**Autonomous floor sweeper and scrubber with its own service station**

**Who needs it**
- Hotels clean their lobbies at night with a walk-behind machine and one person. They want that person free, with the floor swept, scrubbed and dried around guests.

**What it must do**
- Clean at least 700 m² an hour, sweeping 450 mm wide and scrubbing 350 mm wide
- Leave the floor dry enough to walk on
- Carry 15 L of clean water and 15 L of waste water
- Run five hours on a charge
- Travel at 1 m/s between areas
- Climb 8° ramps with both tanks full, and hold there without power
- Charge, fill and empty itself at the station; staff can also fill and empty it by hand

**Limits**
- Robot, folded for work: 750 long, 600 wide, 750 mm high
- Station: 550 wide, 350 deep, 750 mm high, fixed to the floor
- Robot and station together: 100 kg empty
- Noise: 70 dB(A) at 1 m

**Staff**
- A touch screen on the robot and an emergency stop on top
- Can be pushed by hand, with a grip 0.85 to 1.10 m above the floor that takes 200 N
- Daily cleaning needs no tools

**Site and standards**
- 230 V socket, G1/2 cold water tap, waste pipe at the wall
- Smooth indoor floors, wet, with mild detergent
- IEC 63327 for automatic floor treatment machines

**Making it**
- 3,000 a year
- The maker builds machines from sheet metal and moulded plastics. Its deburring tumbler takes pieces up to 300 mm; longer ones are deburred by hand.

# The design

**What the ramp asks of the wheels**

I allow 75 kg for the robot and 12 kg for the station. The worst load is both tanks full: 75 + 30 = 105 kg. On 8° that pulls back with 105 × 9.81 × sin 8° = 143 N, or 10 N m at wheels of 70 mm radius. Two hub motors rated at 8 N m each give 16 / 0.07 = 229 N, which leaves 86 N for rolling, brush and blade drag. At 165 rpm they run 1.2 m/s. Each has a spring-applied 8 N m brake, so 16 N m hold against 10 when the power is off.

Geared motors lying across the robot would also do, but they need the space between the axle blocks, where the links of both cleaning tools hang. Hub motors leave it free. With one 60 mm caster in front the robot stands on three points and needs no suspension.

**Water sets the height**

The pump gives 0.5 L/min, so a tankful lasts about half an hour. That is why the station must handle water as well as charge. Its valve passes 4 L/min and fills the tank in under four minutes.

Side by side, the tanks would shift 15 kg across the robot during every fill, and the two upright lift actuators near its middle would cut into both. I stack them. The clean tank stands on the chassis, its middle 19 mm ahead of the drive axle, so its weight goes to the driven wheels. The waste tank stands on a shelf above it and drains downhill, from 386 mm to a port at 310 mm. The price is a centre of gravity that rises as the job goes on. The 12 kg battery goes in front of the clean tank.

Both tanks are rotomoulded HDPE, because they need grooves for actuators and hoses and must be hollow in one piece. Such tanks vary in length, so 8 mm foam buffers sit squeezed in 6.5 mm gaps.

**Tools that lie on the floor**

Disc brushes would scrub, but litter would need a second tool. One roller, 80 mm across and 400 long, does both: it throws litter up a ramp into a bin ahead of it and scrubs under a spray bar. Two side brushes reach 250 mm from the middle and sweep 500 mm inward. A 120 W motor at 3,000 rpm gives 0.38 N m; the 42:14 belt makes 1.1 N m at the roller.

Behind the wheels, a bowed squeegee has its end seals 229 mm from the middle. It therefore covers the wet strip and the wheel tracks, which end at 223.

If the actuators pressed the tools down, each could take 400 N of the robot's 1,030 N off its wheels. Instead each tool hangs on four parallel 90 mm links and in a slot. The actuator lowers it 25 mm to the floor and runs on to 40 mm; the tool then lies by its own weight, free to rise 11 mm and sink 15. Lifting the deck, about 4.5 kg, takes some 45 N of the 400.

The blower pulls at up to 15 kPa through the waste tank. A float shuts its inlet if the tank overfills. The air leaves through a muffler and a flat diffuser under the chassis.

**A screen that becomes the handle**

Staff need a screen while the robot works and a grip when they push it. I put the screen on a 5 mm steel yoke that swings 125° about two axles at the rear. Folded, it keeps the robot low. Raised, its outer edge is 0.97 m up and the screen faces the person behind; the image turns over. A friction brake on the axles gives 4 faces × 0.25 × 1,000 N × 14 mm = 14 N m, against about 9 N m of weight, so the handle stays where it is let go. One sprung bolt on the left latches it, and the round cap there is its button. The screen's cable runs through the hollow left axle.

**Meeting the station**

The robot reverses in with some sideways error. The station's two nozzles float 10 mm each way in rubber boots, and funnels in the rear cover lead them in. A steel bay keeps the water away from the mains side and braces the station's frame. The charging pads on the robot sit behind an ideal diode, so they are dead when bare.

**Touch and stop**

The bumper moves 10 mm and trips after 3. With peak motor torque the robot slows at 429 N / 105 kg = 4.1 m/s², so 7 mm of travel stops it only from √(2 × 4.1 × 0.007) = 0.24 m/s. The lidar and range sensors must slow it before contact. The stop button opens the drives' contactor and the brakes close: 229 / 105 = 2.2 m/s², or 0.33 m from 1.2 m/s on the level. Down an 8° ramp only 86 N are left, which makes 0.88 m, so the controller must hold it slower there. These sums need grip: 429 N is 42% of the weight, and the driven wheels carry only part of it, less still while braking. Even a dry floor won't give 429 N. So when the sensors see an obstacle, the controller brings the robot down to 0.1 m/s before contact: 0.1² / (2 × 0.007) = 0.71 m/s² takes 75 N, or 7% of the weight; down an 8° ramp it takes 218 N, or 21%. Whether wet floors give that is to be tested.

**Making and putting together**

At 3,000 a year, laser-cut and bent steel suits the chassis (5 mm) and the frames, tray, bulkhead and shelf (3 mm). They screw together, so there is no welding distortion to correct. All of these are over 300 mm long and are deburred by hand; the tumbler takes the small pieces. Paint protects the mild steel from wet floors. The sheet pieces of roller deck and squeegee are stainless 304. The hood, ramp and bin rail keep one section over about 400 mm, so they are aluminium extrusions with their screw ports or guides in the section. The visible shells carry many sensor bosses and openings. Thermoforming would leave those to be added, so the shells are injection moulded in PC-ABS, and the base shell in PP.

Wheel drives, actuators, blower, pumps, sensors, computer and battery are bought. The robot's boards hang on a bulkhead in the dry front. Grommets and edge guards line the main cable holes, and the leads have slack for the lifts. The suction hose is a stretch hose fitted at 450 to 490 mm, within its range of 300 to 520, so it never lifts the squeegee.

Assembly goes upward: chassis with caster and tools, wheels, base shell, clean tank, tray, shelf and side frames, then battery, bulkhead, waste tank and rear plate. Shells, lid and handle follow; squeegee bar, brush motors, bumper, bin and roller come last.

For daily care the bin pulls out on the left, and the roller follows behind a door and a cover on thumb screws. Brush hubs and squeegee bar are also held by hand screws. The filter and waste basket lift out under the lid. New squeegee blades need a hex key.

**Against the brief**

- Rate: at 0.7 m/s with 50 mm overlap, 0.7 × 0.35 × 3,600 = 880 m²/h while cleaning. With six minutes at the station per half hour it is about 735. To be tested, with the drying.
- Widths: met, 500 and 400 mm.
- Clean water: about 15.0 L up to the mouth of the filling tee, which traps air above it, so there is no margin; to be tested by filling. About 1 L of it lies below the strainer's port and can't be pumped. Waste: about 11.2 L below the tank's shoulder and 3.9 above it at the level switch, so 15.1 in all. The switch sits at 567 mm; 2 mm lower it would give only 14.9 L. It must also act before the float shuts. The shut ball's underside is at 562 mm, so the ball must float more than 5 mm deep. Both are to be tested by filling. Moulded tanks vary, though, so some would hold under 15 L: both must grow before release, and by how much is still to be settled.
- Five hours: 25.6 V × 50 Ah = 1,280 Wh over an estimated mean of 250 W is 5.1 h when new, so close that it is to be tested. At their ratings the blower's 250 W and the roller motor's 120 W alone would make it 3.5 h, so both must run well below them and still clean and dry. At 80% capacity it is 4.1 h, so this is missed for an aged battery. For that it needs at least 5 × 250 / (25.6 × 0.8) = 61 Ah, nearly 3 kg more. The measured mean must confirm that size, and its room has to be worked out.
- Travel speed: met, 1.2 m/s.
- Ramp: met on torque and brakes. At the ramp's foot the raised squeegee clears the floor by only about 3 mm; that and grip on wet stone are to be tested.
- Filling, emptying and charging at the station: provided; docking is to be tested. Filling and emptying by hand: provided, but the drain cock leaves about 1.3 L in the waste tank. The screen also opens the drain valve, so that a hose there takes most of the rest; the hose comes with the robot and ends in a nozzle like the station's.
- Robot size: met, about 646 × 526 × 667 mm over brushes, squeegee rollers and stop button. Station: met, 471 × 308 × 667 mm over its nozzles and connections.
- Mass: 87 kg budgeted; to be weighed.
- Touch screen, stop button, mains and water connections: provided. The station's hold on its two floor anchors is to be tested.
- Pushing by hand: the wheel driver can lift the brakes, and each has a hand release for a flat battery; the effort is to be tested. Braked and empty, though, it tips back under a 200 N pull: that is 194 N m, and its 736 N act well under 0.26 m ahead of the axle. A firm stop must meet the floor more than 0.26 m behind its centre of gravity, so past the squeegee, and still clear the ramp's foot and the station. Where it fits is open.
- Grip height: met, 0.97 m.
- 200 N on the grip: met at the latch, not shown for yoke and bezel. At 427 mm it makes 85 N m, or 3.2 kN on a bolt 27 mm from the pivot. In a guide 16 mm deep only 7.5 mm of the latched bolt would stay, and the guide's edge would see about 500 MPa. A second working bolt alone would only halve that, close to the yield of 6061 aluminium. So the guide is 21 mm deep at the bolt, where the waste tank's slanted corner leaves room, and 12.5 mm of the bolt stays in it. Its edge sees 3.2 kN / 12.5 mm × (4 + 6 × 17 / 12.5) = 3.1 kN/mm, or 222 MPa over the bolt's 14 mm. The guide is 7075-T6, which yields above 400. 3.2 kN × 17 mm bends the hollow bolt at about 230 MPa, near the yield of 303 stainless, so it is hardened 420, which yields above 500. As the only working bolt is on the left, a pull at the right end must cross the yoke's 46 × 5 mm web, and the moulded bezel must pass it on. Both stresses must be calculated before release.
- Daily care without tools: no fastener needs one, but the brush hubs' thumb screws sit under the robot, 17 mm above the floor, and are awkward to reach. Whether a hand can turn them there is to be tried; if not, the hubs need a snap fit.
- Noise, and IEC 63327 with its stop functions: to be tested.

The model that follows has neither the larger battery and tanks nor the tipping stop yet. The loose drain hose with its nozzle isn't in it either. The tipping stop, the tanks, the sums for yoke and bezel and the test of the contact speed on wet floors hold up its release.

design.py (build123d, millimetres) builds the pieces and their assembly, and ends with product, the parts list, where each made piece names the folder of its shop programs. Its other words: bodies: what moves as one, the first standing still; joins: how the copies of a body hold; joints: a tree, each at 0 in the pose drawn; stops: copies that meet at the end of a range; loops: pins that close a linkage; couples: gears, screws, belts and cables; rolls: how it runs on the floor; springs: their two ends; cables: drawn only; order: each copy with the way it comes from, and how far; show: about six seconds of the product at work; along: threaded on before the wire is fixed; carries: the load of its use; yearly: how many are made in a year; spec: the ratings, loads, sizes and flows of such a product; drives: what moves each axis; tools: tool points with their payload. Part 1 of 6:

FILE: design.py
"""Autonomous floor sweeper and scrubber, reversed into its charging and water station. The front is -y, its left side +x."""

import math
from functools import cache

from build123d import *


SIDES = (1, -1)
UP, DOWN, LEFT, RIGHT, BACK, FRONT = (0, 0, 1), (0, 0, -1), (1, 0, 0), (-1, 0, 0), (0, 1, 0), (0, -1, 0)
CUT, KEEP = Mode.SUBTRACT, Mode.INTERSECT
FAR = 900  # longer than any piece
CLEAR = {3: 3.4, 4: 4.5, 5: 5.5, 6: 6.6}  # ISO 273 medium clearance holes
SINK = {3: 6.8, 5: 11.3}  # countersinks for ISO 10642 heads
CLINCH = {4: (5.4, 7.9), 5: (6.4, 8.7)}  # hole and body of a self-clinching nut
TIGHT, BONDED = 0.08, 0.04  # interference of what is pressed in; play of a seat for retaining compound
PILOT = {2.9: 2.3, 3.9: 3.2, 4.8: 3.9}  # mouths of the core holes for thread-forming screws
THIN, SHEET, PLATE = 2, 3, 5  # sheet thicknesses
EDGE_BREAK = 0.3  # brushed on handled sheets that are too long to tumble

# Skin. A row is: height, half width, front, rear.
WALL, SHELL_WALL, DRAFT, FLANK_DRAFT = 3, 3.5, 1, 0.7
SEAM_Y, SEAM_GAP = 150, 0.6
SHELL_ROUND, SHUT_OFF = 2, 5  # radius in the shells' inside corners; lean of a face on which a mould's halves shut
GATE_ROOM, GATE_SUNK = 16, 0.8  # width and depth of the room for a gate's vestige
BODY_ROWS = [(140, 229, -210, 280), (185, 232, -216, 284), (250, 232, -219, 284), (390, 225, -217, 272), (560, 211, -208, 252)]
BODY_CORNERS = (-50, 0.74, 0.7)  # where the front corner ends; how full the front and the rear corners are
TURRET_ROWS = [(500, 166, -197, 247), (630, 166, -136, 243)]
TURRET_CORNERS = (-70, 0.86, 0.8)
LID_ROWS = [(612, 165, -144, 243), (622, 162, -140, 239), (635, 148, -134, 224), (645, 118, -126, 197), (652, 66, -112, 160)]
BASE_ROWS = [(30, 242, -259, 286), (105, 239, -255, 284)]
NOSE_ROWS = [(105, 239, -255, 284), (130, 236, -238, 283), (152, 231, -211, 281)]
BASE_CORNERS = (-50, 0.73, 0.7)
SKIRT_Z, CREASE_Z, BASE_TOP, RIM_Z, LID_TOP = BASE_ROWS[0][0], BASE_ROWS[1][0], NOSE_ROWS[-1][0], LID_ROWS[0][0], LID_ROWS[-1][0]
SLOT_TOP, SLOT_END, FLANK_START, FLANK_Z = 180, -66, -8, 154  # lidar slot and the lower edge of the flanks
SHOULDER_Z, SHOULDER_SLOPE, REAR_SLOPE, BROW_Z, BROW_Y = 536, 1.5, 9, 507, -148
BARREL_SEAT = [(66, 541), (169, 509, 57), (197, 541)]
ARCH_Y, ARCH_Z, ARCH_R = 110, 122, 30
NECK = [(80, -128), (219, -54)]  # wall behind the lidar
CAMERA_AT, CAMERA_SLOT = (0, -214, 447), (52, 13)
NOSE_CAMERA, NOSE_TILT, NOSE_SLOT = (0, -237, 131), 40, (62, 13)
EYES, EYE_D = [(0, -217, 207), (140, -197, 207), (-140, -197, 207)], 18  # ultrasonic sensors
RANGERS, FLANK_RANGER, RANGER_SLOT = [(132, -202, 252), (-132, -202, 252)], (222, -105, 257), (30, 13)
SENSOR_LUG, SENSOR_PITCH, SENSOR_BOSS, HUB_AT = (12, 2), 28, 7, (0, -218, 275)  # depth and thickness of a sensor's lugs
STOP_Y, PANEL_HOLE = 90, 22.6  # IEC 60947-5-1 panel hole
LID_HINGE, LID_LUG_X, LID_FORK, LID_LUG_R, LID_PIN, LID_OPEN = (253, 612), 41, (37, 45), 6, 4, 100
STAY_PIN, STAY_GUIDE, STAY_W, RIB_X, RIB_HOLE, PIN_WAY = (150, 603), (70, 594), 16, 151.7, 6, 11  # y and z of a lid stay's pivots
SPACER_D, SPACER_L, SPACER_FLANGE = 8, 2.6, (14, 1.6)  # flanged spacer on which a slot slides
DOOR_Y, DOOR_GAP, DOOR_FLANGE, DOOR_SCREW_Z, DOOR_SEAT, DOOR_LEAN = (-52, 56), 0.6, 4.5, 115, 7.1, 6  # service doors beside the roller
BUMPER_END, BUMPER_Z, BUMPER_TRAVEL, BUMPER_PROUD, STRIP_H = -158, 42, 10, 16, 12  # it leads the display over its whole travel
BUMPER_ROWS = [(z, half, front - BUMPER_PROUD, rear) for z, half, front, rear in BASE_ROWS]

# Handle: display and arms swing up about the round caps and latch there; pressing the left cap frees them.
PIVOT_Y, PIVOT_Z, HANDLE_OPEN, HANDLE_STOP = 150, 575, 125, 133
LEAN, FACE_Y, FACE_Z = 25, -224, 574
BEZEL, BEZEL_DEEP, GLASS, GLASS_T, SCREEN = (364, 204), 24, (336, 176), 2, (236, 146)
BACK_CUP, BACK_DEEP, HEAD_GAP = (250, 186), 26, 4
HEAD_SCREWS = [(x, v) for x in (-142, 142) for v in (-14, 14)]
# An arm's row is: y, lean, middle height, half height, inner edge, crown, fullness.
ARM_ROWS = [(-201.7, 25, 563.6, 88, 128, 181, 0), (-172, 20, 572, 65, 147, 186, 0.2), (-140, 11, 578, 46, 163, 194, 0.5), (-95, 0, 576, 39, 170, 203, 0.9),
            (-25, 0, 576, 37, 170, 209, 1), (45, 0, 577, 37, 170, 211, 1), (95, 0, 576, 41, 170, 211, 1.1), (128, 0, 575, 51, 170, 211, 1.3), (150, 0, 575, 54, 170, 211, 1.4)]
CAP_D, CAP_SEAT_X, CAP_BORE, CAP_COLLAR = 82, 201, 78, 7
YOKE_X, YOKE_HALF, YOKE_ARM, YOKE_EYE = 170, 23, 28, 44
ARM_SCREWS, ARM_RIB = [(-100, 576), (-10, 576), (80, 576)], 1.4
AXLE_D, AXLE_KEY, AXLE_THREAD, AXLE_HEAD = 20, 8, 16, 28
LATCH_ARM, LATCH_D, LATCH_PLAY, LATCH_HEX, LATCH_TRAVEL, LATCH_TAIL, LATCH_POCKET = 27, 14, 0.08, 17, 4, 19.5, (8, 10)
LATCH_STEM, LATCH_SPRING = (8, 30, 6, 11), (7.5, 0.8, 12.5)  # shoulder screw; outside, wire and fitted length
AXLE_PLAY, AXLE_TAIL, AXLE_HEAD_T, RELIEF = 0.04, 19, 4, (13.8, 2.5)
BUSH, DISC_SPRING, WASHER, AXLE_SPACER_D = (23, 6), (20.4, 40, 1, 1.4), (20.4, 72, 4), 25  # on the axle
BRAKE_D, BRAKE_T, LINING_T, AXLE_FLATS, KEY_PLAY = 33, 2, 1, 18, 0.1  # friction brake on each axle
BOSS_Y, BOSS_H, BOSS_T, BOSS_SCREWS, LATCH_SEAT, LATCH_VENT = (-52, 15), 25, 16, [(-45, -6), (-45, 6)], 17, 5
LATCH_GUIDE = (18, 21)  # width and depth of the boss round the latch bolt

# Chassis and frame
CHASSIS_Z, NOSE_Z, STEP_BACK, STEP_HALF = 144, 96, -144, 165  # undersides of deck and nose; rear face and half width of the step
CHASSIS_TOP, NOSE_TOP = CHASSIS_Z + PLATE, NOSE_Z + PLATE
FRAME_X, FRAME_FRONT, FRAME_REAR, FOOT_FRONT, UPSTAND_X = 191, -130, 172, 45, 154.5  # inner faces
FOOT_SCREWS, FOOT_X, LEDGE_SCREWS, LEDGE_X = (60, 110, 160), 208, (-85, -20, 45), 174
TRAY_Z, SHELF_Z, REAR_Y, KEEPER_Z = 184, 383, 256, 515
TRAY_TOP, SHELF_TOP, BULKHEAD_Y = TRAY_Z + SHEET, SHELF_Z + SHEET, FRAME_FRONT - SHEET
POSTS, CABLE_SLOT, WAY_R = [(60, -110), (-60, -110)], (72, 24), 7
BULKHEAD_FOOT = (40, 2)  # width and height
FRAME_SCREWS = {"tray": [(-65, 203), (-10, 203)], "bulkhead": [(-117, 240), (-117, 330), (-117, 420)], "shelf": [(-75, 368), (40, 368), (155, 368)]}
BASE_SCREWS, REAR_FEET = [(120, -85), (-120, -85)], [(60, 268), (-60, 268)]
BASE_HOLE, REAR_FOOT_HOLE = 4.8, 6.5  # in the base shell: ISO 273 coarse, and wider under the rear plate's feet to take up its shrinkage
REAR_SCREWS = [(60, 180), (-60, 180), (35, 365), (-35, 365)]
REAR_TAB_X, REAR_TAB_Y = 86, 246
PAD, PAD_AT = (40, 160), (95, 105)

# Running gear
WHEEL_Y, WHEEL_D, WHEEL_W, WHEEL_X, WHEEL_CAP_D = 150, 140, 50, 175, 90
SHAFT_D, SHAFT_FLATS, BLOCK_X, BLOCK_W, BLOCK_FOOT, CLAMP_PITCH = 17, 14, (122, 172), 54, (100, 10), 34
OUTLET_X, OUTLET_L, AXLE_CAP, BLOCK_GRIP, CLAMP_THREAD = 115, 14, (30, 50, 10), 0.5, (18, 23)
CASTER_Y, CASTER_D, CASTER_TRAIL, CASTER_HOLES = -192, 60, 16, 46
BRUSH_X, BRUSH_Y, BRUSH_R, TUFTS, TUFT_D, TUFT_DROOP = 145, -200, 105, 14, 4.5, 26
HUB_D, HUB_Z, HUB_CHAMFER, BRUSH_SHAFT, BRUSH_HEX, BRUSH_SEAT = 52, (24, 40), 3, 8, 6, 24.5
TUFT_Z, TUFT_SEAT, TUFT_BOW = 29, 9, 60  # height of a tuft at the hub's rim, depth of its blind hole, radius to which the floor bends it
GEARBOX, GEARBOX_HOLES = 31, [(x, y) for x in (-23, 9) for y in (-12, 12)]
FRONT_CLIFF, REAR_CLIFF, CLIFF_PITCH, CLIFF_TILT = (46, -222), (148, 226), 22, 35  # drop-off sensors

# Bumper's guides, under the nose and close above its rubber strip
GUIDE_X, GUIDE_W, GUIDE_Z, GUIDE_YS, GUIDE_PITCH = 80, 40, (57, 63), (-222, -165), 24
GUIDE_POST, GUIDE_LIP, GUIDE_LIP_TOP, SWITCH_Z, SWITCH_T = (-172, -158), (-234, -230), 76, 74, 6
GUIDE_THREAD, SWITCH_THREAD = (8, 11), (6, 8)  # depths of tap and drill
TONGUE_W, TONGUE_T, TONGUE_Y, TONGUE_SLOTS, GUIDE_WASHER = 36, 6, (-257, -158), (7, 11), (6.4, 18, 1.6)
BUMPER_BOSS_D, BUMPER_BOSS_H, BUMPER_BOSS_Y, BUMPER_RIB = 9.6, 17, -251, (1.8, 25)
SPRING_D, SPRING_WIRE, SPRING_Y, SPRING_Z = 10, 0.9, -260, 69
SPRING_L, BUMPER_GUIDE = GUIDE_LIP[0] - SPRING_Y, (6, 8, 5, 6)  # fitted length; shoulder screw

# Bin
BIN_Y, BIN_Z, BIN_END, BIN_RIM, BIN_WALL, RAIL_X, RAIL_T = (-136, -62), (24, 103), -196, 4.5, 2.5, (-213, 196), 2
GRIP, GRIP_Z, MAGNET_X, MAGNET_D, RAIL_SCREWS, RAIL_Z = (84, 20, 9), 33, -205, 10, (-130, 0, 130), 122
BIN_MOUTH = ((-186, 198), (66, 96))  # it holds 1.1 L below this sill

# Lifts, drawn raised
STROKE, FLOAT, FLOAT_BLOCK = 40, 26, 10  # at full stroke each tool lies on the floor by its own weight, free to rise 11 and to sink 15
LIFT, LINK, LINK_W, LINK_X, LINK_PIN, PIN_Z = 25, 90, 16, 100, 6, (82, 118)
SWING = math.degrees(math.asin(LIFT / 2 / LINK))
LINK_RUN, HANGER_PINS = math.sqrt(LINK**2 - (LIFT / 2) ** 2), {"deck": 151, "squeegee": 169}
DECK_PIN_Y, SQUEEGEE_PIN_Y = HANGER_PINS["deck"] - LINK_RUN, HANGER_PINS["squeegee"] + LINK_RUN
RAMS, RAM_Z, RAM_D = {"deck": (0, DECK_PIN_Y), "squeegee": (38, 230)}, (114, 358), 36

# Roller deck, about the roller's axis
ROLLER_Y, ROLLER_D, ROLLER_L, CORE_D, HEX = -5, 80, 400, 56, 15
ROLLER_Z, HOOD_R, HOOD_T, HOOD_BACK, HOOD_TOP, HOOD_HALF = ROLLER_D / 2 + LIFT, 44, 2.5, 48, 63, ROLLER_L / 2 + 1
HOOD_PORTS, SPRAY_AT, SPRAY_D, JETS = [(-42.5, 49.5), (24.5, 49.5), (49.5, -17)], (34, 34), 8, 9
PORT_CORE, PORT_THREAD, SPRAY_WALL, JET_D = 3.3, 12, 1, 1
PLATE_FOOT, ROLLER_WAY, COVER_EARS, COVER_EAR_R = -25, ROLLER_D + 1, [(-40, 28), (51, 10)], 7
RAMP_R, RAMP_LEAN, RAMP_RUN, RAMP_FOOT, RAMP_PORTS, LIP_SEAT, DECK_FRONT = 42, 19, (-7.5, 43.5), 9, (5.5, 16), -3, -55  # runs count from where the ramp comes nearest to the axis
LIP_L, LIP_T, LIP_BEAD, LIP_SLOPE, LIP_PLAY, LIP_FINGERS, LIP_SLIT = 27, 2, 4, 45, 0.3, 12, (1.5, 20)
BEARING, HOUSING_D, HOUSING_PCD, HOUSING_L = (12, 28, 8), 45, 37, 18  # 6001
LIP_D, HOUSING_THREAD, COLLAR, IDLER_TAIL = 24, 9, (14.8, 4), 3
BELT_CENTRES, BELT_LEAN, BELT_W, PULLEYS, MOTOR_D, MOTOR_PCD = 75.3, 8, 9, (42, 14), 52, 36  # HTD 237-3M
MOTOR_PILOT, BELT_SETTING = 18, 4
BRACKET_SCREWS, GUARD_R, GUARD_H, GUARD_EARS = [(x, z) for x in (-65, 65) for z in (18, 55)], 26, 18, [(-32, 66), (32, 66)]

# Squeegee
BAR_Y, BAR_R, BAR_HALF, BAR_W, BAR_Z, BAR_WALL = 290, 800, 252, 36, (42, 65), 4
BLADE_T, BLADE_TOP, BLADE_HALF, STRAP_T, STRAP_Z, STRAP_ANGLES = 3, 59, 18, 1.5, (44, 58), (-16, -8.5, -2.5, 2.5, 8.5, 16)
BLADE_FLEX, END_SEAL_T, END_SEAL_ANGLE = 2.5, 6, 16.6  # how far the blades give before the castors bear; seals of the channel's ends
END_ROLLER_X, END_ROLLER, KNOB_X, TRAILER_X, TRAILER_OUT, HOSE_BORE, BOSS_L = 238, (50, 16), 62, 160, 47, 25, 15
ELBOW_Z, ELBOW_L, CUFF_D, CUFF_L, CUFF_PAST = 17, 24, 33, 20, 4  # corner and leg of the bar's elbow; a hose cuff, and how far it reaches past its barb

# Tanks and what stands between them
CLEAN_WALL, WASTE_WALL, TANK_R, CLEAN_HALF, TANK_HALF, TANK_PLAY = 4, 6, 10, 184, 187, 0.3  # each tank holds 15 L
TANK_GAP, BUFFER = 6.5, (28, 20, 8)  # foam in this gap takes up the scatter of a tank's length
CLEAN_Y, CLEAN_Z, CLEAN_GROOVE, RAM_GROOVE = (13, REAR_Y - TANK_GAP), (151, 380), (-24, 98, 195), (24, 86)
WASTE_Y, WASTE_Z, WASTE_HALF, WASTE_BACK, HOSE_GROOVE = (-28, 234), (SHELF_TOP, 513, 630), 141, 192, (-79, 24)
LOBE_Y, BLOWER_BAY, MUFFLER_BAY = -108, 54, (-50, 481)
WASTE_STOPS, CLEAN_STOPS = [(85, MUFFLER_BAY[0] - TANK_GAP), (-140, LOBE_Y - TANK_GAP)], [(s * 117, z) for s in SIDES for z in (190, 280)]
HATCH, HATCH_Y, HATCH_R, PORT_Z, PORT_D, BASKET_DEEP, GASKET_T, WELL_DEEP = (140, 108), 100, 15, 601, 30, 56, 3, 20
TANK_PORT, SMALL_PORT, SEAL_T, SEAL_L, SEAL_SQUEEZE, BARB, FULL_Z = 16, 12, 2, 8, 0.4, 0.6, 567
STRAINER_AT, DRAIN_Y, BLOWER_Y, BLOWER_D, BLOWER_H = (145, 172), 211, -79, 96, 96
FILLER_AT, FILLER_D, FILLER_TOP, TEE_BORE, TEE_H, OVERFLOW_AT, COCK_AT = (-56, 215), 43, 606, 26, 44, (-12, 206), (53, 416)
COCK_THREAD, COCK_HOLE, COCK_FLANGE, COCK_NUT, COCK_WASHER, COCK_WAY = 26.4, 27, 38, (32, 8), (2, 1.7), (36, 46)  # G3/4; the washer free and squeezed
FILTER_D, FILTER_H, CARTRIDGE_D = 84, 142, 64
MUFFLER_L, MUFFLER_OUT, EXHAUST_AT = 105, (141, 407), (141, -58)
DUCT_X, DUCT_Y, DUCT_R, DUCT_DEEP, DUCT_EAR_YS, DUCT_VANES = (28, 162), (-79, 48), 18, 13, (-50, 20), (-10, -26)  # diffuser under the chassis; its vanes' angles
BATTERY, BATTERY_FEET, BATTERY_FOOT_T = ((-160, 120), (-126, 9), (191, 366)), (-110, -20), 2.4
PUMP_AT, VALVE_AT, CONVERTER_AT, FUSE_BLOCK_AT, DIODE_AT, LIDAR_Y = (-25, 290), (-75, 250), (92, 290), (-30, 300), (-10, 280), -172
COMPUTER_AT, WHEEL_DRIVER_AT, CONTROL_AT, POWER_AT, FUSE_AT, CONTACTOR_AT = (-90, 420), (-90, 306), (92, 415), (92, 312), (-10, 240), (85, 232)
CONTROL_BOARD, POWER_BOARD, STATION_BOARD, BOARD_T, BOARD_R, BOARD_EDGE, STANDOFF = (130, 80), (140, 90), (90, 60), 1.6, 2, 5, (4.2, 8)

# Station
DOCK_Y, STATION_REAR, STATION_HALF, STATION_H, STATION_R, STATION_EDGE = 300, 540, 221, 667, 60, 16
STEP_Y, STEP_Z, STATION_FOOT = 382, 120, 3
ANCHORS, ANCHOR_D = [(120, 460), (-120, 460)], 9  # for M8 floor anchors
PANEL, PANEL_Z, PANEL_R, PANEL_T = (392, 400), 440, 38, 2
MARKER, MARKER_AT = (60, 80), (156, 442)
STATION_BUTTON, STATION_INLET, STATION_SCREWS = (381, 432), (495, 277), [(460, 559), (460, 60)]
BUTTON_PLATE, BUTTON_PLATE_T = (40, 48), 1
FILL, DRAIN, NOZZLE_D, NOZZLE_TIP, MOUTH_Y, FUNNEL = (-78, 310), (78, 310), 16, 244, 260.5, (22, 264)  # x and z of the water ports; throat and y of their funnels
BOOT_HOLE, BOOT_L, BOOT_HUB, THRUST_D = 50, 30, 8, 82  # each nozzle floats 10 each way in a rubber boot
NOZZLE_L, NOZZLE_BORE, NOZZLE_FLANGE, NOZZLE_LEAD = DOCK_Y - PANEL_T - SHEET - NOZZLE_TIP, 10, (20, 3), (12, 5)
NOZZLE_TAIL, TAIL_D, TAIL_NECK, TAIL_BEAD = 60, 14, 12.6, 5
SERVICE, SERVICE_AT, SERVICE_SCREWS, SERVICE_VENTS = (120, 310), (450, 385), [(30, -140), (30, 140)], [(-20, -90), (-20, 90)]
BAY_HALF, BAY_Y, BAY_TOP, BAY_FLANGE, BAY_WAYS = 140, (318, 532), 350, 16, [(-110, 440), (0, 440), (110, 440)]  # wet bay
CONTACT_Z, CONTACT, CONTACT_Y, CONTACT_HOLES = 212, (100, 32), 287, [(59, 0), (-59, 0)]
REAR_CAMERA_AT, LIGHT_AT, LIGHT, MAIN_SWITCH, VENTS = (0, 263, 470), (0, 244, 594), (110, 10), (90, 440), (75, 472)
LINK_Z, LINK_SLOT, REAR_LINK_Y = 420, (22, 13), 269  # infrared homing beacon and data link
CHARGER_AT, INLET_VALVE_AT, STATION_BOARD_AT, DRAIN_PUMP_AT = (-110, 515), (FILL[0], 170), (90, 520), (DRAIN[0], 170)


def sin(degrees):
    return math.sin(math.radians(degrees))


def cos(degrees):
    return math.cos(math.radians(degrees))


def tan(degrees):
    return math.tan(math.radians(degrees))


def level(z):
    return Plane.XY.offset(z)


def side(x):
    """Sketch plane with y and z; it extrudes toward +x."""
    return Plane.YZ.offset(x)


def across(y):
    """Sketch plane with x and z; it extrudes toward the front."""
    return Plane.XZ.offset(-y)


def spot(x, y, z, way=UP):
    """A place whose own z points along way."""
    way = Vector(way).normalized()
    guide = Vector(BACK if abs(way.X) > 0.9 else LEFT)
    return Location(Plane((x, y, z), x_dir=guide - way * guide.dot(way), z_dir=way))


def face_of(*corners):
    """A flat face through corners (x, y) or (x, y, radius)."""
    points, ends = [Vector(c[0], c[1]) for c in corners], []
    for k, corner in enumerate(corners):
        here, radius = points[k], corner[2] if len(corner) > 2 else 0
        before, after = (points[k - 1] - here).normalized(), (points[(k + 1) % len(points)] - here).normalized()
        half = before.get_angle(after) / 2
        reach = radius / tan(half)
        ends.append((here + before * reach, radius and here + (before + after).normalized() * (radius / sin(half) - radius), here + after * reach))
    edges = []
    for (start, middle, end), following in zip(ends, ends[1:] + ends[:1]):
        edges += [Edge.make_three_point_arc(start, middle, end)] if (end - start).length > 1e-6 else []
        edges += [Edge.make_line(end, following[0])] if (following[0] - end).length > 1e-6 else []
    face = Face(Wire(edges))
    return face if face.normal_at().Z > 0 else -face


def outline(*corners, mode=Mode.ADD):
    add(face_of(*corners), mode=mode)


def mirrored(*corners):
    """The corners of a right half, followed by those of the left."""
    return [*corners, *((-c[0], *c[1:]) for c in reversed(corners))]


def patch(xs, ys, radius=0, mode=Mode.ADD):
    outline((xs[0], ys[0], radius), (xs[1], ys[0], radius), (xs[1], ys[1], radius), (xs[0], ys[1], radius), mode=mode)


def discs(centres, d, mode=Mode.ADD):
    with Locations(*centres):
        Circle(d / 2, mode=mode)


def block(xs, ys, zs, mode=Mode.ADD):
    with Locations((min(xs), min(ys), min(zs))):
        Box(*(abs(b - a) for a, b in (xs, ys, zs)), align=Align.MIN, mode=mode)


def rod(d, z0, z1, at=(Location(),), mode=Mode.ADD, taper=0):
    """A round from z0 to z1 along the z of each place; it narrows toward z1 by taper."""
    with Locations(*(place * Pos(0, 0, z0) * Rot(0 if z1 > z0 else 180, 0, 0) for place in at)):
        length, align = abs(z1 - z0), (Align.CENTER, Align.CENTER, Align.MIN)
        if taper:
            Cone(d / 2, d / 2 - length * tan(taper), length, align=align, mode=mode)
        else:
            Cylinder(d / 2, length, align=align, mode=mode)


def holes(places, d, depth, start=0):
    """Holes into the work under each screw's place."""
    rod(d, -start, -depth, places, CUT)


def turned(*corners, mode=Mode.ADD):
    """A body of revolution about z through corners (radius, z)."""
    revolve(Plane.XZ * face_of(*corners), Axis.Z, mode=mode)


def drafted(plane, size, radius, depth, taper=DRAFT, mode=Mode.ADD):
    """A rounded block on the plane that narrows by taper over its depth."""
    ends = []
    for height in (0, depth):
        less = abs(height) * tan(taper)
        x, y, r = size[0] / 2 - less, size[1] / 2 - less, max(radius - less, 0) if radius else 0
        ends.append(plane.offset(height) * face_of((-x, -y, r), (x, -y, r), (x, y, r), (-x, y, r)))
    loft(ends, ruled=True, mode=mode)


def edges_at(edges, z):
    """Those of the edges that lie level at this height."""
    return edges.filter_by(lambda edge: all(abs((edge @ t).Z - z) < 0.01 for t in (0, 0.5, 1)))


def bend(a, b, outward, fold, t, flat=0, angle=90):
    """A bend of inner radius t, and its flange, on the sheet edge from a to b. The edge is that of the face inside the bend."""
    a, b, u, v = Vector(a), Vector(b), Vector(outward).normalized(), Vector(fold).normalized()
    on = lambda radius, turn: a + v * t + (u * sin(turn) - v * cos(turn)) * radius
    run = (u * cos(angle) + v * sin(angle)) * flat
    inner, outer = ([on(radius, turn) for turn in (0, angle / 2, angle)] for radius in (t, 2 * t))
    tip = [inner[2], inner[2] + run, outer[2] + run, outer[2]] if flat else [inner[2], outer[2]]
    edges = [Edge.make_three_point_arc(*inner), *(Edge.make_line(p, q) for p, q in zip(tip, tip[1:])), Edge.make_three_point_arc(*outer), Edge.make_line(outer[0], inner[0])]
    add(Solid.extrude(Face(Wire(edges)), b - a))


# ---------------------------------------------------------------- Skin

def plan(row, corners, inset=0):
    """The robot's outline at one height: a full curve at each corner and flanks that widen to the seam."""
    z, half, front, rear = row[0], row[1] - inset, row[2] + inset, row[3] - inset
    fore, full, full_rear = corners
    flank = lambda y: half - abs(y - SEAM_Y) * tan(FLANK_DRAFT)
    nose_y, tail_y = fore + full * (front - fore), SEAM_Y + full_rear * (rear - SEAM_Y)
    edges = []
    for s in SIDES:
        nose = [(0, front), (full * flank(fore), front), (flank(nose_y), nose_y), (flank(fore), fore)]
        tail = [(half, SEAM_Y), (flank(tail_y), tail_y), (full_rear * half, rear), (0, rear)]
        edges += [Edge.make_bezier(*((s * x, y, z) for x, y in points[::s])) for points in (nose, [nose[-1], tail[0]], tail)[::s]]
    return Wire(edges)


def lofted(rows, corners, inset=0):
    return Solid.make_loft([plan(row, corners, inset) for row in rows])


def crowned(rows, corners, wall):
    """The room under a crowned top: each row moves down, and in by as much as its slope asks."""
    inner = []
    for k, row in enumerate(rows):
        low, high = rows[max(k - 1, 0)], rows[min(k + 1, len(rows) - 1)]
        slopes = [math.atan2(high[0] - low[0], abs(high[i] - low[i])) for i in (1, 2, 3)]
        inner.append((row[0] - wall, *(row[i] - math.copysign(wall * math.tan(slope / 2), row[i]) for i, slope in zip((1, 2, 3), slopes))))
    return lofted(inner, corners)


def shoulder_z(y):
    return SHOULDER_Z - abs(y - SEAM_Y) * tan(SHOULDER_SLOPE if y < SEAM_Y else REAR_SLOPE)


DISPLAY = Plane((0, FACE_Y, FACE_Z), x_dir=(1, 0, 0), z_dir=(0, -cos(LEAN), sin(LEAN)))
PIVOTS = [spot(0, PIVOT_Y, PIVOT_Z, (s, 0, 0)) for s in SIDES]
LEDGE_PLACES = [spot(s * LEDGE_X, y, shoulder_z(y), (0, -sin(SHOULDER_SLOPE), cos(SHOULDER_SLOPE))) for s in SIDES for y in LEDGE_SCREWS]
LEDGE_HOLES = [Pos(place.position) for place in LEDGE_PLACES]
REAR_PLACES = [spot(x, REAR_Y + THIN + WALL, z, BACK) for x, z in REAR_SCREWS]
SWITCH_POINT, SWITCH_WAY = lofted(BODY_ROWS, BODY_CORNERS).find_intersection_points(Axis((-FAR, *MAIN_SWITCH), LEFT))[0]
STOP_PLACE, SWITCH_PLACE, SWITCH_HOLE = spot(0, STOP_Y, LID_TOP), spot(*SWITCH_POINT, SWITCH_WAY), spot(*SWITCH_POINT, RIGHT)
BASE_PLACES, REAR_FOOT_PLACES = ([spot(x, y, BASE_TOP) for x, y in points] for points in (BASE_SCREWS, REAR_FEET))
NOSE_PLACE = spot(*NOSE_CAMERA, FRONT)
FLANK_PLACES = [spot(s * FLANK_RANGER[0], *FLANK_RANGER[1:], (s, 0, 0)) for s in SIDES]
CAMERAS, EYE_PLACES, RANGER_PLACES = [spot(*CAMERA_AT, FRONT), spot(*REAR_CAMERA_AT, BACK)], [spot(*eye, FRONT) for eye in EYES], [spot(*ranger, FRONT) for ranger in RANGERS]
DOCK_LINKS, HUB_PLACE = [spot(0, REAR_LINK_Y, LINK_Z, BACK), spot(0, DOCK_Y - PANEL_T, LINK_Z, FRONT)], spot(*HUB_AT, FRONT)
FRONT_SENSORS, REAR_SENSORS = [CAMERAS[0], *EYE_PLACES, *RANGER_PLACES, HUB_PLACE], [CAMERAS[1], DOCK_LINKS[0]]
FUNNELS = [spot(x, FUNNEL[1], z, BACK) for x, z in (FILL, DRAIN)]
DOOR_HALF, DOOR_MID = (DOOR_Y[1] - DOOR_Y[0]) / 2, sum(DOOR_Y) / 2
DOORS = [Pos(s * (BASE_ROWS[0][1] - (SEAM_Y - DOOR_MID) * tan(FLANK_DRAFT)), DOOR_MID) * Rot(0, 0, -s * (90 + FLANK_DRAFT)) for s in SIDES]
DOOR_HOLES = [spot(s * (DOOR_HALF - 14), -DOOR_SEAT, DOOR_SCREW_Z, (0, cos(DOOR_LEAN), sin(DOOR_LEAN))) for s in SIDES]
DOOR_PLACES = [door * hole * Pos(0, 0, WALL + 0.2) for door in DOORS for hole in DOOR_HOLES]


def lug_places(faces):
    """Where each sensor's two lugs bear, seen from behind."""
    return [face * Pos(0, s * SENSOR_PITCH / 2, -SENSOR_LUG[0]) * Rot(180, 0, 0) for face in faces for s in SIDES]


def sensor_bosses(faces):
    """Takes the bosses for these sensors out of a shell's inner room."""
    rod(SENSOR_BOSS, 0, -SENSOR_LUG[0] - 4, lug_places(faces), CUT, -1)


def sensor_pilots(faces):
    rod(PILOT[2.9], 0, -8.2, lug_places(faces), CUT, 0.5)


def squared(places):
    """The same places, facing straight out to their side."""
    return [spot(*place.position, (math.copysign(1, place.position.X), 0, 0)) for place in places]


@cache
def body(hand, inset=0):
    """The front (hand -1) or the rear (1) of the body with its shoulders and the turret between the arms, inset from the skin and open at both ends."""
    half = (-FAR, FAR), (SEAM_Y + hand * SEAM_GAP / 4, hand * FAR), (0, FAR)
    facet = lambda z: FACE_Y + (BEZEL_DEEP + BACK_DEEP + HEAD_GAP + inset) / cos(LEAN) + (z - FACE_Z) * tan(LEAN)
    off_seam = lambda edges: edges.filter_by(lambda edge: abs((edge @ 0.5).Y - SEAM_Y) > SEAM_GAP)
    brow_z, brow_y = BROW_Z - 0.75 * inset, BROW_Y + 0.2 * inset
    with BuildPart() as turret:
        add(lofted(TURRET_ROWS, TURRET_CORNERS, inset))
        block(*half, KEEP)
    with BuildPart() as part:
        add(lofted(BODY_ROWS, BODY_CORNERS, inset))
        with BuildSketch(side(0)):
            outline((facet(0), 0), (facet(brow_z), brow_z), (brow_y, shoulder_z(brow_y) - inset, 50 - inset), (SEAM_Y, SHOULDER_Z - inset), (400, shoulder_z(400) - inset), (400, 0))
        extrude(amount=FAR, both=True, mode=KEEP)
        block(*half, KEEP)
        if inset == SHELL_WALL:
            fillet(off_seam(part.edges()).filter_by(lambda edge: min((edge @ t).Z for t in (0, 1)) > CAMERA_AT[2]), SHELL_ROUND)
        add(turret.part)
        fillet(off_seam(part.edges(Select.NEW)), SHELL_ROUND + inset)
    return part.part


def shell_band(hand, margin=0):
    """What the front shell (hand -1) or the rear cover (1) takes of the body, seen from the side."""
    seam, low, high = SEAM_Y + hand * (SEAM_GAP / 2 + margin), FLANK_Z + margin, RIM_Z - margin
    edge = [(FLANK_START, low, 60), (SLOT_END, SLOT_TOP + margin, 40), (-400, SLOT_TOP + margin)] if hand < 0 else [(400, low)]
    return Solid.extrude(side(-300) * face_of((seam, low), *edge, (hand * 400, high), (seam, high)), (600, 0, 0))


@cache
def side_pockets(s):
    """What a side core forms in either shell: the seat of the arm's barrel and the holes for axle, latch and the stay's pin."""
    pivot, wall_x = PIVOTS[SIDES.index(s)], TURRET_ROWS[0][1]
    with BuildPart() as part:
        with BuildSketch(side(s * (wall_x - 1.5))):
            outline(*BARREL_SEAT)
        extrude(amount=s * 110, taper=-DRAFT)
        rod(AXLE_SPACER_D + 0.6, wall_x - 5, wall_x + 110, [pivot])  # cradles the axle's spacer
        with BuildSketch(side(s * (wall_x - 5))):  # open to the seam, so that the front shell slides off; it keeps the latch bolt's hexagon from turning
            patch((PIVOT_Y - LATCH_ARM - 11, PIVOT_Y), [PIVOT_Z - k * (LATCH_HEX + 1) / 2 for k in SIDES], 4)
        extrude(amount=s * 115)
        rod(PIN_WAY, wall_x - 5, wall_x + 110, [spot(0, *STAY_PIN, (s, 0, 0))])
    return part.part


@cache
def make_front_shell():
    with BuildPart() as room:
        add(body(-1, SHELL_WALL))
        sensor_bosses(FRONT_SENSORS)
        for x, z in ((s * 70, z) for s in SIDES for z in (TRAY_Z - 1.4, TRAY_TOP + 1.4)):  # tongues that grip the tray's edge
            drafted(Plane((x, -199, z), x_dir=LEFT, z_dir=FRONT), (16, 2), 0, 16, -1, CUT)
    with BuildPart() as part:
        add(body(-1))
        add(shell_band(-1), mode=KEEP)
        add(room.part, mode=CUT)
        sensor_pilots(FRONT_SENSORS)
        add([side_pockets(s) for s in SIDES], mode=CUT)
        with BuildSketch(across(-180)):
            with Locations(CAMERA_AT[::2]):
                SlotOverall(*CAMERA_SLOT)
            with Locations(*((x, z) for x, y, z in RANGERS)):
                SlotOverall(*RANGER_SLOT)
            discs([(x, z) for x, y, z in EYES], EYE_D)
        extrude(amount=60, mode=CUT)
        with BuildSketch(*(place * Pos(0, 0, -12) for place in FLANK_PLACES)):
            SlotOverall(*RANGER_SLOT)
        extrude(amount=30, mode=CUT)
        holes(LEDGE_HOLES, CLEAR[4], 6, -1)
        holes([SWITCH_HOLE], PANEL_HOLE, 6, -2)
    return part.part


@cache
def make_rear_cover():
    hinge_y, hinge_z = LID_HINGE
    with BuildPart() as room:
        add(body(1, SHELL_WALL))
        rod(16, -WALL, 40, REAR_PLACES, CUT, -2)  # screw towers that stand on the rear plate
        fillet(room.edges(Select.NEW), WALL / 4)
        rod(FUNNEL[0] + 5, -2, 20, FUNNELS, CUT, -45)
        fillet(room.edges(Select.NEW), SHELL_ROUND)
        sensor_bosses(REAR_SENSORS)
    with BuildPart() as part:
        add(body(1))
        add(shell_band(1), mode=KEEP)
        for x in (s * x for s in SIDES for x in LID_FORK):  # forks of the lid's hinge
            drafted(Plane((x, 240.5, hinge_z - 2), x_dir=(1, 0, 0), z_dir=BACK), (4, 16), 0, hinge_y + LID_LUG_R - 240.5)
        block((-FAR, FAR), (0, hinge_y - 7), (RIM_Z, FAR), CUT)
        add(room.part, mode=CUT)
        add([side_pockets(s) for s in SIDES], mode=CUT)
        rod(10, 0, 40, REAR_PLACES, CUT, -2)
        fillet(part.edges(Select.LAST).group_by(Axis.Y)[0], WALL / 4)
        holes(REAR_PLACES, CLEAR[4], WALL)
        rod(FUNNEL[0], 0, 20, FUNNELS, CUT, -45)  # these lead the station's nozzles into the ports
        holes(FUNNELS, FUNNEL[0], 2)
        sensor_pilots(REAR_SENSORS)
        with BuildSketch(across(300)):
            with Locations((0, CONTACT_Z)):
                RectangleRounded(CONTACT[0] + 2, CONTACT[1] + 2, 6)
            with Locations(LIGHT_AT[::2]):
                SlotOverall(*LIGHT)
            with Locations(REAR_CAMERA_AT[::2]):
                SlotOverall(*CAMERA_SLOT)
            with Locations((0, LINK_Z)):
                SlotOverall(*LINK_SLOT)
            with Locations((COCK_AT[0], COCK_AT[1] + (COCK_WAY[1] - COCK_WAY[0]) / 2)):
                RectangleRounded(*COCK_WAY, 8)
            with Locations(VENTS), GridLocations(0, 9, 1, 5):  # cooling air outlet
                SlotOverall(46, 4)
        extrude(amount=70, mode=CUT)
        rod(LID_PIN + 0.1, -60, 60, [spot(0, *LID_HINGE, LEFT)], CUT)
    return part.part


def lid_notch():
    """Room in the lid's front rim for the vestige of the front shell's gate."""
    return Solid.extrude(across(0) * face_of(*mirrored((GATE_ROOM / 2 + GATE_SUNK, RIM_Z), (GATE_ROOM / 2, RIM_Z + GATE_SUNK))), (0, -FAR, 0))


@cache
def make_top_lid():
    (hinge_y, hinge_z), (pin_y, pin_z), r = LID_HINGE, STAY_PIN, LID_LUG_R
    with BuildPart() as ribs:  # these carry the stays
        with BuildSketch(side(0)):
            outline((pin_y - 28, LID_TOP), (pin_y - 7, pin_z - 8, 8), (pin_y + 7, pin_z - 8, 8), (pin_y + 28, LID_TOP))
            discs([STAY_PIN], RIB_HOLE, CUT)
        extrude(amount=FAR, both=True)
        with BuildSketch(across(0)):
            for s in SIDES:
                outline(*((s * (RIB_X - WALL / 2) + x, pin_z + z) for x, z in mirrored(*((WALL / 2 + z * tan(0.6), z) for z in (-10, 60)))))
        extrude(amount=-FAR, mode=KEEP)
    with BuildPart() as room:
        add(crowned(LID_ROWS, TURRET_CORNERS, WALL))
        add(ribs.part, mode=CUT)
    with BuildPart() as part:
        add(ribs.part)
        block((-FAR, FAR), (-FAR, FAR), (RIM_Z + 1, FAR), CUT)
        add(lofted(LID_ROWS, TURRET_CORNERS))
        for s in SIDES:  # hinge lugs
            with BuildSketch(side(s * LID_LUG_X - WALL / 2)):
                outline((hinge_y - 22, hinge_z + 14), (hinge_y - 22, hinge_z + 2), (hinge_y - r, hinge_z + 2), (hinge_y - r, hinge_z - r, 5), (hinge_y + r, hinge_z - r, 5), (hinge_y + r, hinge_z + r, 6))
            extrude(amount=WALL)
        add(room.part, mode=CUT)
        add(lid_notch(), mode=CUT)
        rod(PANEL_HOLE, RIM_Z, 700, [Pos(0, STOP_Y)], CUT)
        rod(LID_PIN + 0.3, -60, 60, [spot(0, *LID_HINGE, LEFT)], CUT)
    return part.part


STAY_SHUT = Vector(STAY_GUIDE) - Vector(STAY_PIN)
STAY_OPEN = Vector(STAY_GUIDE) - Vector(LID_HINGE) - (Vector(STAY_PIN) - Vector(LID_HINGE)).rotate(Axis.Z, -LID_OPEN)


@cache
def make_lid_stay():
    """Hangs on the lid by its hole; the end of its slot stops the open lid."""
    first, last = STAY_SHUT.length - 3, STAY_OPEN.length
    with BuildPart() as part:
        with BuildSketch():
            SlotCenterPoint((last / 2, 0), (last, 0), STAY_W)
            SlotCenterPoint(((first + last) / 2, 0), (last, 0), SPACER_D + 0.3, mode=CUT)
            Circle(SPACER_D / 2 + 0.15, mode=CUT)
        extrude(amount=THIN)
    return part.part


@cache
def base_body(inset=0):
    """Skirt and nose as one solid, inset from the skin."""
    if not inset:
        return lofted(BASE_ROWS, BASE_CORNERS) + lofted(NOSE_ROWS, BASE_CORNERS)
    low, crease = BASE_ROWS[0], (CREASE_Z - inset / 3, *BASE_ROWS[1][1:])
    nose = [crease, *((z - inset * rise, *rest) for (z, *rest), rise in zip(NOSE_ROWS[1:], (0.5, 1)))]
    return lofted([(low[0] - 1, *low[1:]), crease], BASE_CORNERS, inset) + lofted(nose, BASE_CORNERS, inset)


def skirt_edge(s):
    """Everything under the base shell's lower edge on one side: openings for the bumper, the bin, the door and the wheel."""
    top, low, lean = CREASE_Z + 0.5, SKIRT_Z + 0.5, (CREASE_Z - SKIRT_Z) * tan(FLANK_DRAFT)
    bumper, front, rear = BUMPER_END + BUMPER_TRAVEL + 1, DOOR_Y[0] - DOOR_GAP, DOOR_Y[1] + DOOR_GAP
    before_door = [] if s > 0 else [(bumper, top, 3), (bumper + 3 * lean, low), (front - lean, low), (front, top, 1)]
    corners = [(-400, top), *before_door, (rear, top, 1), (rear + lean, low), (ARCH_Y - 8, low, 8), (ARCH_Y, ARCH_Z, ARCH_R), (400, ARCH_Z), (400, -100), (-400, -100)]
    return Solid.extrude(side(0) * face_of(*corners), (s * 400, 0, 0))


def neck(z, t):
    """A section, t thick, of the wall behind the lidar."""
    (nose_x, nose_y), (wing_x, wing_y) = NECK
    face = lambda h: [(wing_x + t / 2, wing_y + 1.14 * h), (nose_x - h / 4, nose_y + h, 30 - h), (-nose_x + h / 4, nose_y + h, 30 - h), (-wing_x - t / 2, wing_y + 1.14 * h)]
    return level(z) * face_of(*face(t / 2), *face(-t / 2)[::-1])


@cache
def make_base_shell():
    with BuildPart() as part:
        add(base_body())
        add(base_body(WALL), mode=CUT)
        add([skirt_edge(s) for s in SIDES], mode=CUT)
        loft([neck(BASE_TOP - 1, WALL), neck(TRAY_Z - 1, WALL - 1)], ruled=True)
        with BuildSketch(level(BASE_TOP - WALL - 0.5)):  # openings for frame, tank and spacers
            outline(*mirrored((224, -48, 3), (224, 176, 40), (198, 224, 60), (130, 261, 60)))
            discs(POSTS, 14)
            discs([EXHAUST_AT], 34)
            with Locations((0, POSTS[0][1])):
                RectangleRounded(*CABLE_SLOT, WAY_R)
        extrude(amount=WALL + 1, mode=CUT)
        holes(BASE_PLACES, BASE_HOLE, WALL + 1)
        holes(REAR_FOOT_PLACES, REAR_FOOT_HOLE, WALL + 1)
        holes(squared(DOOR_PLACES), 5, 6, -1)
        with BuildSketch(NOSE_PLACE):
            SlotOverall(*NOSE_SLOT)
        extrude(amount=16, both=True, mode=CUT)
    return part.part


def door_profile():
    """Corners (y, z, radius) of the door's extrusion: flush with the skirt, with a flange behind the base shell."""
    low, top, high = SKIRT_Z + 0.5, CREASE_Z - 0.1, DOOR_SCREW_Z + 6
    skirt = lambda z: (BASE_ROWS[1][1] - BASE_ROWS[0][1]) * (z - SKIRT_Z) / (CREASE_Z - SKIRT_Z)
    seat = lambda z: (DOOR_SCREW_Z - z) * tan(DOOR_LEAN) - DOOR_SEAT
    return [(skirt(low), low, 0.8), (skirt(top), top, 0.8), (seat(top), top, 0.4), (seat(high), high, 1), (seat(high) - DOOR_FLANGE, high, 1), (seat(top - WALL) - DOOR_FLANGE, top - WALL, 2),
            (skirt(top - WALL) - THIN, top - WALL, 1), (skirt(low) - THIN, low, 0.8)]


@cache
def make_side_door():
    """The roller comes out through the left one; the belt is reached through the right one."""
    with BuildPart() as part:
        with BuildSketch(side(0)):
            outline(*door_profile())
        extrude(amount=DOOR_HALF, both=True)
        holes(DOOR_HOLES, 4, DOOR_FLANGE + 1, -1)
    return part.part


# ---------------------------------------------------------------- Handle

def arm_section(row, inset=0, edge=0):
    """An arm's section: a bow from its upper to its lower inner edge."""
    y, lean, middle, half, inner, crown, full = row
    half, inner, crown = half - inset * (1.25 - 0.25 * min(full, 1)), inner - edge, crown - inset
    upper = [(0, 1), (0.8 + 0.12 * full, 0.74 + 0.21 * min(full, 1)), (1.2 - 0.06 * full, 0.27 + 0.55 * full)]
    points = [Vector(inner + u * (crown - inner), y + v * half * sin(lean), middle + v * half * cos(lean)) for u, v in upper + [(u, -v) for u, v in upper[::-1]]]
    return Wire([Edge.make_bezier(*points), Edge.make_line(points[-1], points[0])])


@cache
def arm_body(inset=0):
    """The left arm with its barrel, inset from the skin; an inset one runs past the open front and inner side."""
    past = 1 if inset else 0
    rows = [(ARM_ROWS[0][0] - past, *ARM_ROWS[0][1:]), *ARM_ROWS[1:]]
    sections = [arm_section(row, inset, past) for row in rows]
    half_end = Face(sections[-1]) & Solid.make_box(FAR, 2, FAR, Plane((0, PIVOT_Y - 1, PIVOT_Z)))
    return Solid.make_loft(sections) + Solid.revolve(half_end.face(), 180, Axis((0, PIVOT_Y, PIVOT_Z), RIGHT))


ARM_PLACES = [spot(s * YOKE_X, y, z, (-s, 0, 0)) for s in SIDES for y, z in ARM_SCREWS]


@cache
def make_left_arm():
    """A spine joins the three bosses and a web ties each to the upper wall, so that a hand's pull reaches the yoke; the display cable runs below."""
    (first, z), (last, _) = ARM_SCREWS[0], ARM_SCREWS[-1]
    ribs = [((first + last) / 2, z, last - first, ARM_RIB), *((y, z + YOKE_ARM, ARM_RIB, 2 * YOKE_ARM) for y, _ in ARM_SCREWS)]
    with BuildPart() as bosses:
        for y, middle, length, height in ribs:
            with BuildSketch(side(YOKE_X + PLATE)), Locations((y, middle)):
                Rectangle(length, height)
            extrude(amount=50, taper=-0.5)
        rod(8.6, -PLATE, -60, ARM_PLACES[:3], taper=-0.5)
        rod(PILOT[4.8], -PLATE, -60, ARM_PLACES[:3], CUT, 0.5)
    with BuildPart() as room:
        add(arm_body(WALL))
        add(bosses.part, mode=CUT)
        rod(CAP_D + 1 + 2 * WALL, CAP_SEAT_X - WALL, 230, PIVOTS[:1], CUT, -2)
    with BuildPart() as part:
        add(arm_body())
        add(room.part, mode=CUT)
        rod(CAP_D + 1, CAP_SEAT_X, 230, PIVOTS[:1], CUT, -2)
        rod(CAP_BORE, CAP_SEAT_X - WALL, CAP_SEAT_X, PIVOTS[:1], CUT)
    return part.part


@cache
def make_right_arm():
    with BuildPart() as part:
        add(make_left_arm())
        mirror(about=Plane.YZ, mode=Mode.REPLACE)
    return part.part


LATCH_HOLE, LATCH_END = Pos(-LATCH_ARM, 0), YOKE_X - 0.1  # with the handle down, the bolt's end rides on the yoke


@cache
def make_arm_cap():
    """The left one is the latch's button. Its collar slides in the arm, and its socket is pressed on the knurled head of the latch's stem."""
    r, collar, (stem, stem_l, *_) = CAP_D / 2 - 0.5, CAP_BORE / 2 - 0.3, LATCH_STEM
    mouth = LATCH_END + stem_l - CAP_SEAT_X
    with BuildPart() as part:
        turned((r, 0.3), (r - 0.2, 9, 3), (0, 10.5), (0, 8), (collar - 2, 6.8, 1), (collar - 1.7, -CAP_COLLAR), (collar - 0.1, -CAP_COLLAR), (collar, 0.3))
        rod(17, 8, mouth, [LATCH_HOLE], taper=1)
        rod(1.66 * stem, mouth, mouth + 0.6 * stem, [LATCH_HOLE], CUT, 0.55)
        rod(12, mouth, 7, [LATCH_HOLE], CUT, 1)
        fillet(part.edges(Select.LAST).sort_by(Axis.Z)[-1], WALL / 4)
    return part.part


HEAD_PLACES = [Pos(x, v, -BEZEL_DEEP) * Rot(180, 0, 0) for x, v in HEAD_SCREWS]
WEB_DEEP = BEZEL_DEEP - WALL - PLATE  # from the face to the yoke's web

@cache
def make_bezel():
    with BuildPart() as part:
        drafted(level(-BEZEL_DEEP), BEZEL, BEZEL[1] / 2, BEZEL_DEEP)
        fillet(part.edges().group_by(Axis.Z)[-1], 7)
        drafted(level(-BEZEL_DEEP), [v - 2 * WALL for v in BEZEL], BEZEL[1] / 2 - WALL, BEZEL_DEEP - GLASS_T - 2.5, mode=CUT)
        fillet(part.edges().filter_by_position(Axis.Z, -GLASS_T - 2.6, -GLASS_T - 2.4), 4)
        rod(8, -GLASS_T - 2, -WEB_DEEP, [Pos(x, v) for x, v in HEAD_SCREWS], taper=0.5)
        rod(PILOT[3.9], -BEZEL_DEEP + WEB_DEEP, GLASS_T + 2 - BEZEL_DEEP, HEAD_PLACES, CUT, 0.5)
        with BuildSketch():
            SlotOverall(GLASS[0] + 2, GLASS[1] + 2)
        extrude(amount=-GLASS_T, mode=CUT)
        with BuildSketch():
            RectangleRounded(SCREEN[0] + 2, SCREEN[1] + 2, 3)
        extrude(amount=-BEZEL_DEEP, mode=CUT)
    return part.part


@cache
def make_display_back():
    with BuildPart() as part:
        with BuildSketch(level(-BEZEL_DEEP)):
            SlotOverall(BEZEL[0] - 2 * WALL - 1, BEZEL[1] - 2 * WALL - 1)
            Rectangle(2 * (YOKE_X - 12), FAR, mode=KEEP)
        extrude(amount=WALL)
        drafted(level(-BEZEL_DEEP), BACK_CUP, 45, -BACK_DEEP, 8)
        fillet(edges_at(part.edges(Select.LAST), -BEZEL_DEEP), WALL / 2)
        fillet(part.edges().group_by(Axis.Z)[0], SHELL_ROUND + WALL)
        drafted(level(-BEZEL_DEEP + WALL), [v - 2 * WALL + 0.8 for v in BACK_CUP], 45 - WALL + 0.4, -BACK_DEEP, 8, CUT)
        fillet(edges_at(part.edges(Select.LAST), WALL - BEZEL_DEEP), 1.5 * WALL)
        fillet(edges_at(part.edges(), WALL - BEZEL_DEEP - BACK_DEEP), SHELL_ROUND)
        holes(HEAD_PLACES, CLEAR[4], WALL)
        with BuildSketch(level(-BEZEL_DEEP - BACK_DEEP)), GridLocations(8, 0, 7, 1):  # loudspeaker slots
            SlotOverall(30, 3, rotation=90)
        extrude(amount=WALL, mode=CUT)
    return part.part


# ---------------------------------------------------------------- Station skin

def station_body(inset=0):
    """The cabinet, open behind and below, inset from the skin."""
    def front(y):
        less = (STATION_REAR - y) * tan(DRAFT) + inset
        half, top = STATION_HALF - less, STATION_H - less
        return across(y) * face_of((half, -60), (half, top, STATION_R - less), (-half, top, STATION_R - less), (-half, -60))
    with BuildPart() as part:
        loft([front(STATION_REAR + inset), front(DOCK_Y + inset)], ruled=True)
        fillet(part.edges().group_by(Axis.Y)[0].filter_by(lambda edge: edge.center().Z > 0), STATION_EDGE - inset)
        with BuildSketch(side(0)):
            outline((DOCK_Y - 20, STEP_Z + 2 + inset), (STEP_Y + inset, STEP_Z + inset, 12 + inset), (STEP_Y + inset, -80), (DOCK_Y - 20, -80))
        extrude(amount=FAR, both=True, mode=CUT)
        if inset == SHELL_WALL:
            fillet(part.edges(Select.NEW).filter_by(lambda edge: edge.center().Z > 0), SHELL_ROUND)
    return part.part


def station_side(s, y, z):
    return spot(s * (STATION_HALF - (STATION_REAR - y) * tan(DRAFT)), y, z, (s * cos(DRAFT), -sin(DRAFT), 0))


STATION_PLACES = [station_side(s, y, z) for s in SIDES for y, z in STATION_SCREWS]
STATION_SOCKETS = [station_side(1, *STATION_BUTTON), station_side(1, *STATION_INLET)]
STATION_GATE = spot(0, DOCK_Y, PANEL_Z - 60, FRONT)
SERVICE_PLACE = station_side(-1, *SERVICE_AT) * Pos(0, 0, -SHELL_WALL)
SERVICE_PLACES = [SERVICE_PLACE * Pos(x, y, THIN) for x, y in SERVICE_SCREWS]


@cache
def make_station_housing():
    with BuildPart() as room:
        add(station_body(SHELL_WALL))
        sensor_bosses(DOCK_LINKS[1:])
        rod(2 * GATE_ROOM, -SHELL_WALL, -SHELL_WALL - GATE_SUNK, [STATION_GATE], CUT, 75)  # keeps the wall whole behind the sunk gate
    with BuildPart() as part:
        add(station_body())
        block((-FAR, FAR), (0, FAR), (-100, STATION_FOOT), CUT)
        add(room.part, mode=CUT)
        sensor_pilots(DOCK_LINKS[1:])
        with BuildSketch(across(DOCK_Y + 10)):
            with Locations(MARKER_AT):
                RectangleRounded(*MARKER, 5)
            with Locations((0, CONTACT_Z)):
                RectangleRounded(*CONTACT, 5)
            with Locations((0, LINK_Z)):
                SlotOverall(*LINK_SLOT)
            discs([FILL, DRAIN], BOOT_HOLE)
            discs([(x, CONTACT_Z) for x, _ in CONTACT_HOLES], CLEAR[4])
        extrude(amount=20, mode=CUT)
        rod(GATE_ROOM, 0, -GATE_SUNK, [STATION_GATE], CUT, 45)
        holes(squared(STATION_PLACES), CLEAR[4], 6, -1)
        holes(squared(STATION_SOCKETS), PANEL_HOLE, 6, -1)
        with BuildSketch(*squared([SERVICE_PLACE])):
            RectangleRounded(*grown(SERVICE, 1), 9)
        extrude(amount=6, both=True, mode=CUT)
    return part.part


@cache
def make_service_panel():
    with BuildPart() as part:
        with BuildSketch():
            RectangleRounded(*SERVICE, 8)
            discs(SERVICE_SCREWS, CLEAR[4], CUT)
            with Locations(*SERVICE_VENTS), GridLocations(0, 11, 1, 5):
                SlotOverall(40, 5, rotation=35, mode=CUT)
        extrude(amount=THIN)
        chamfer(edges_at(part.edges(), THIN).filter_by(lambda edge: not edge.is_closed), EDGE_BREAK)
    return part.part


@cache
def make_station_panel():
    with BuildPart() as part:
        with BuildSketch(across(DOCK_Y)):
            with Locations((0, PANEL_Z)):
                RectangleRounded(*PANEL, PANEL_R)
            with Locations(MARKER_AT):
                RectangleRounded(*MARKER, 5, mode=CUT)
            with Locations((0, LINK_Z)):
                SlotOverall(*LINK_SLOT, mode=CUT)
            discs([FILL, DRAIN], BOOT_HOLE + 8, CUT)
        extrude(amount=PANEL_T)
    return part.part
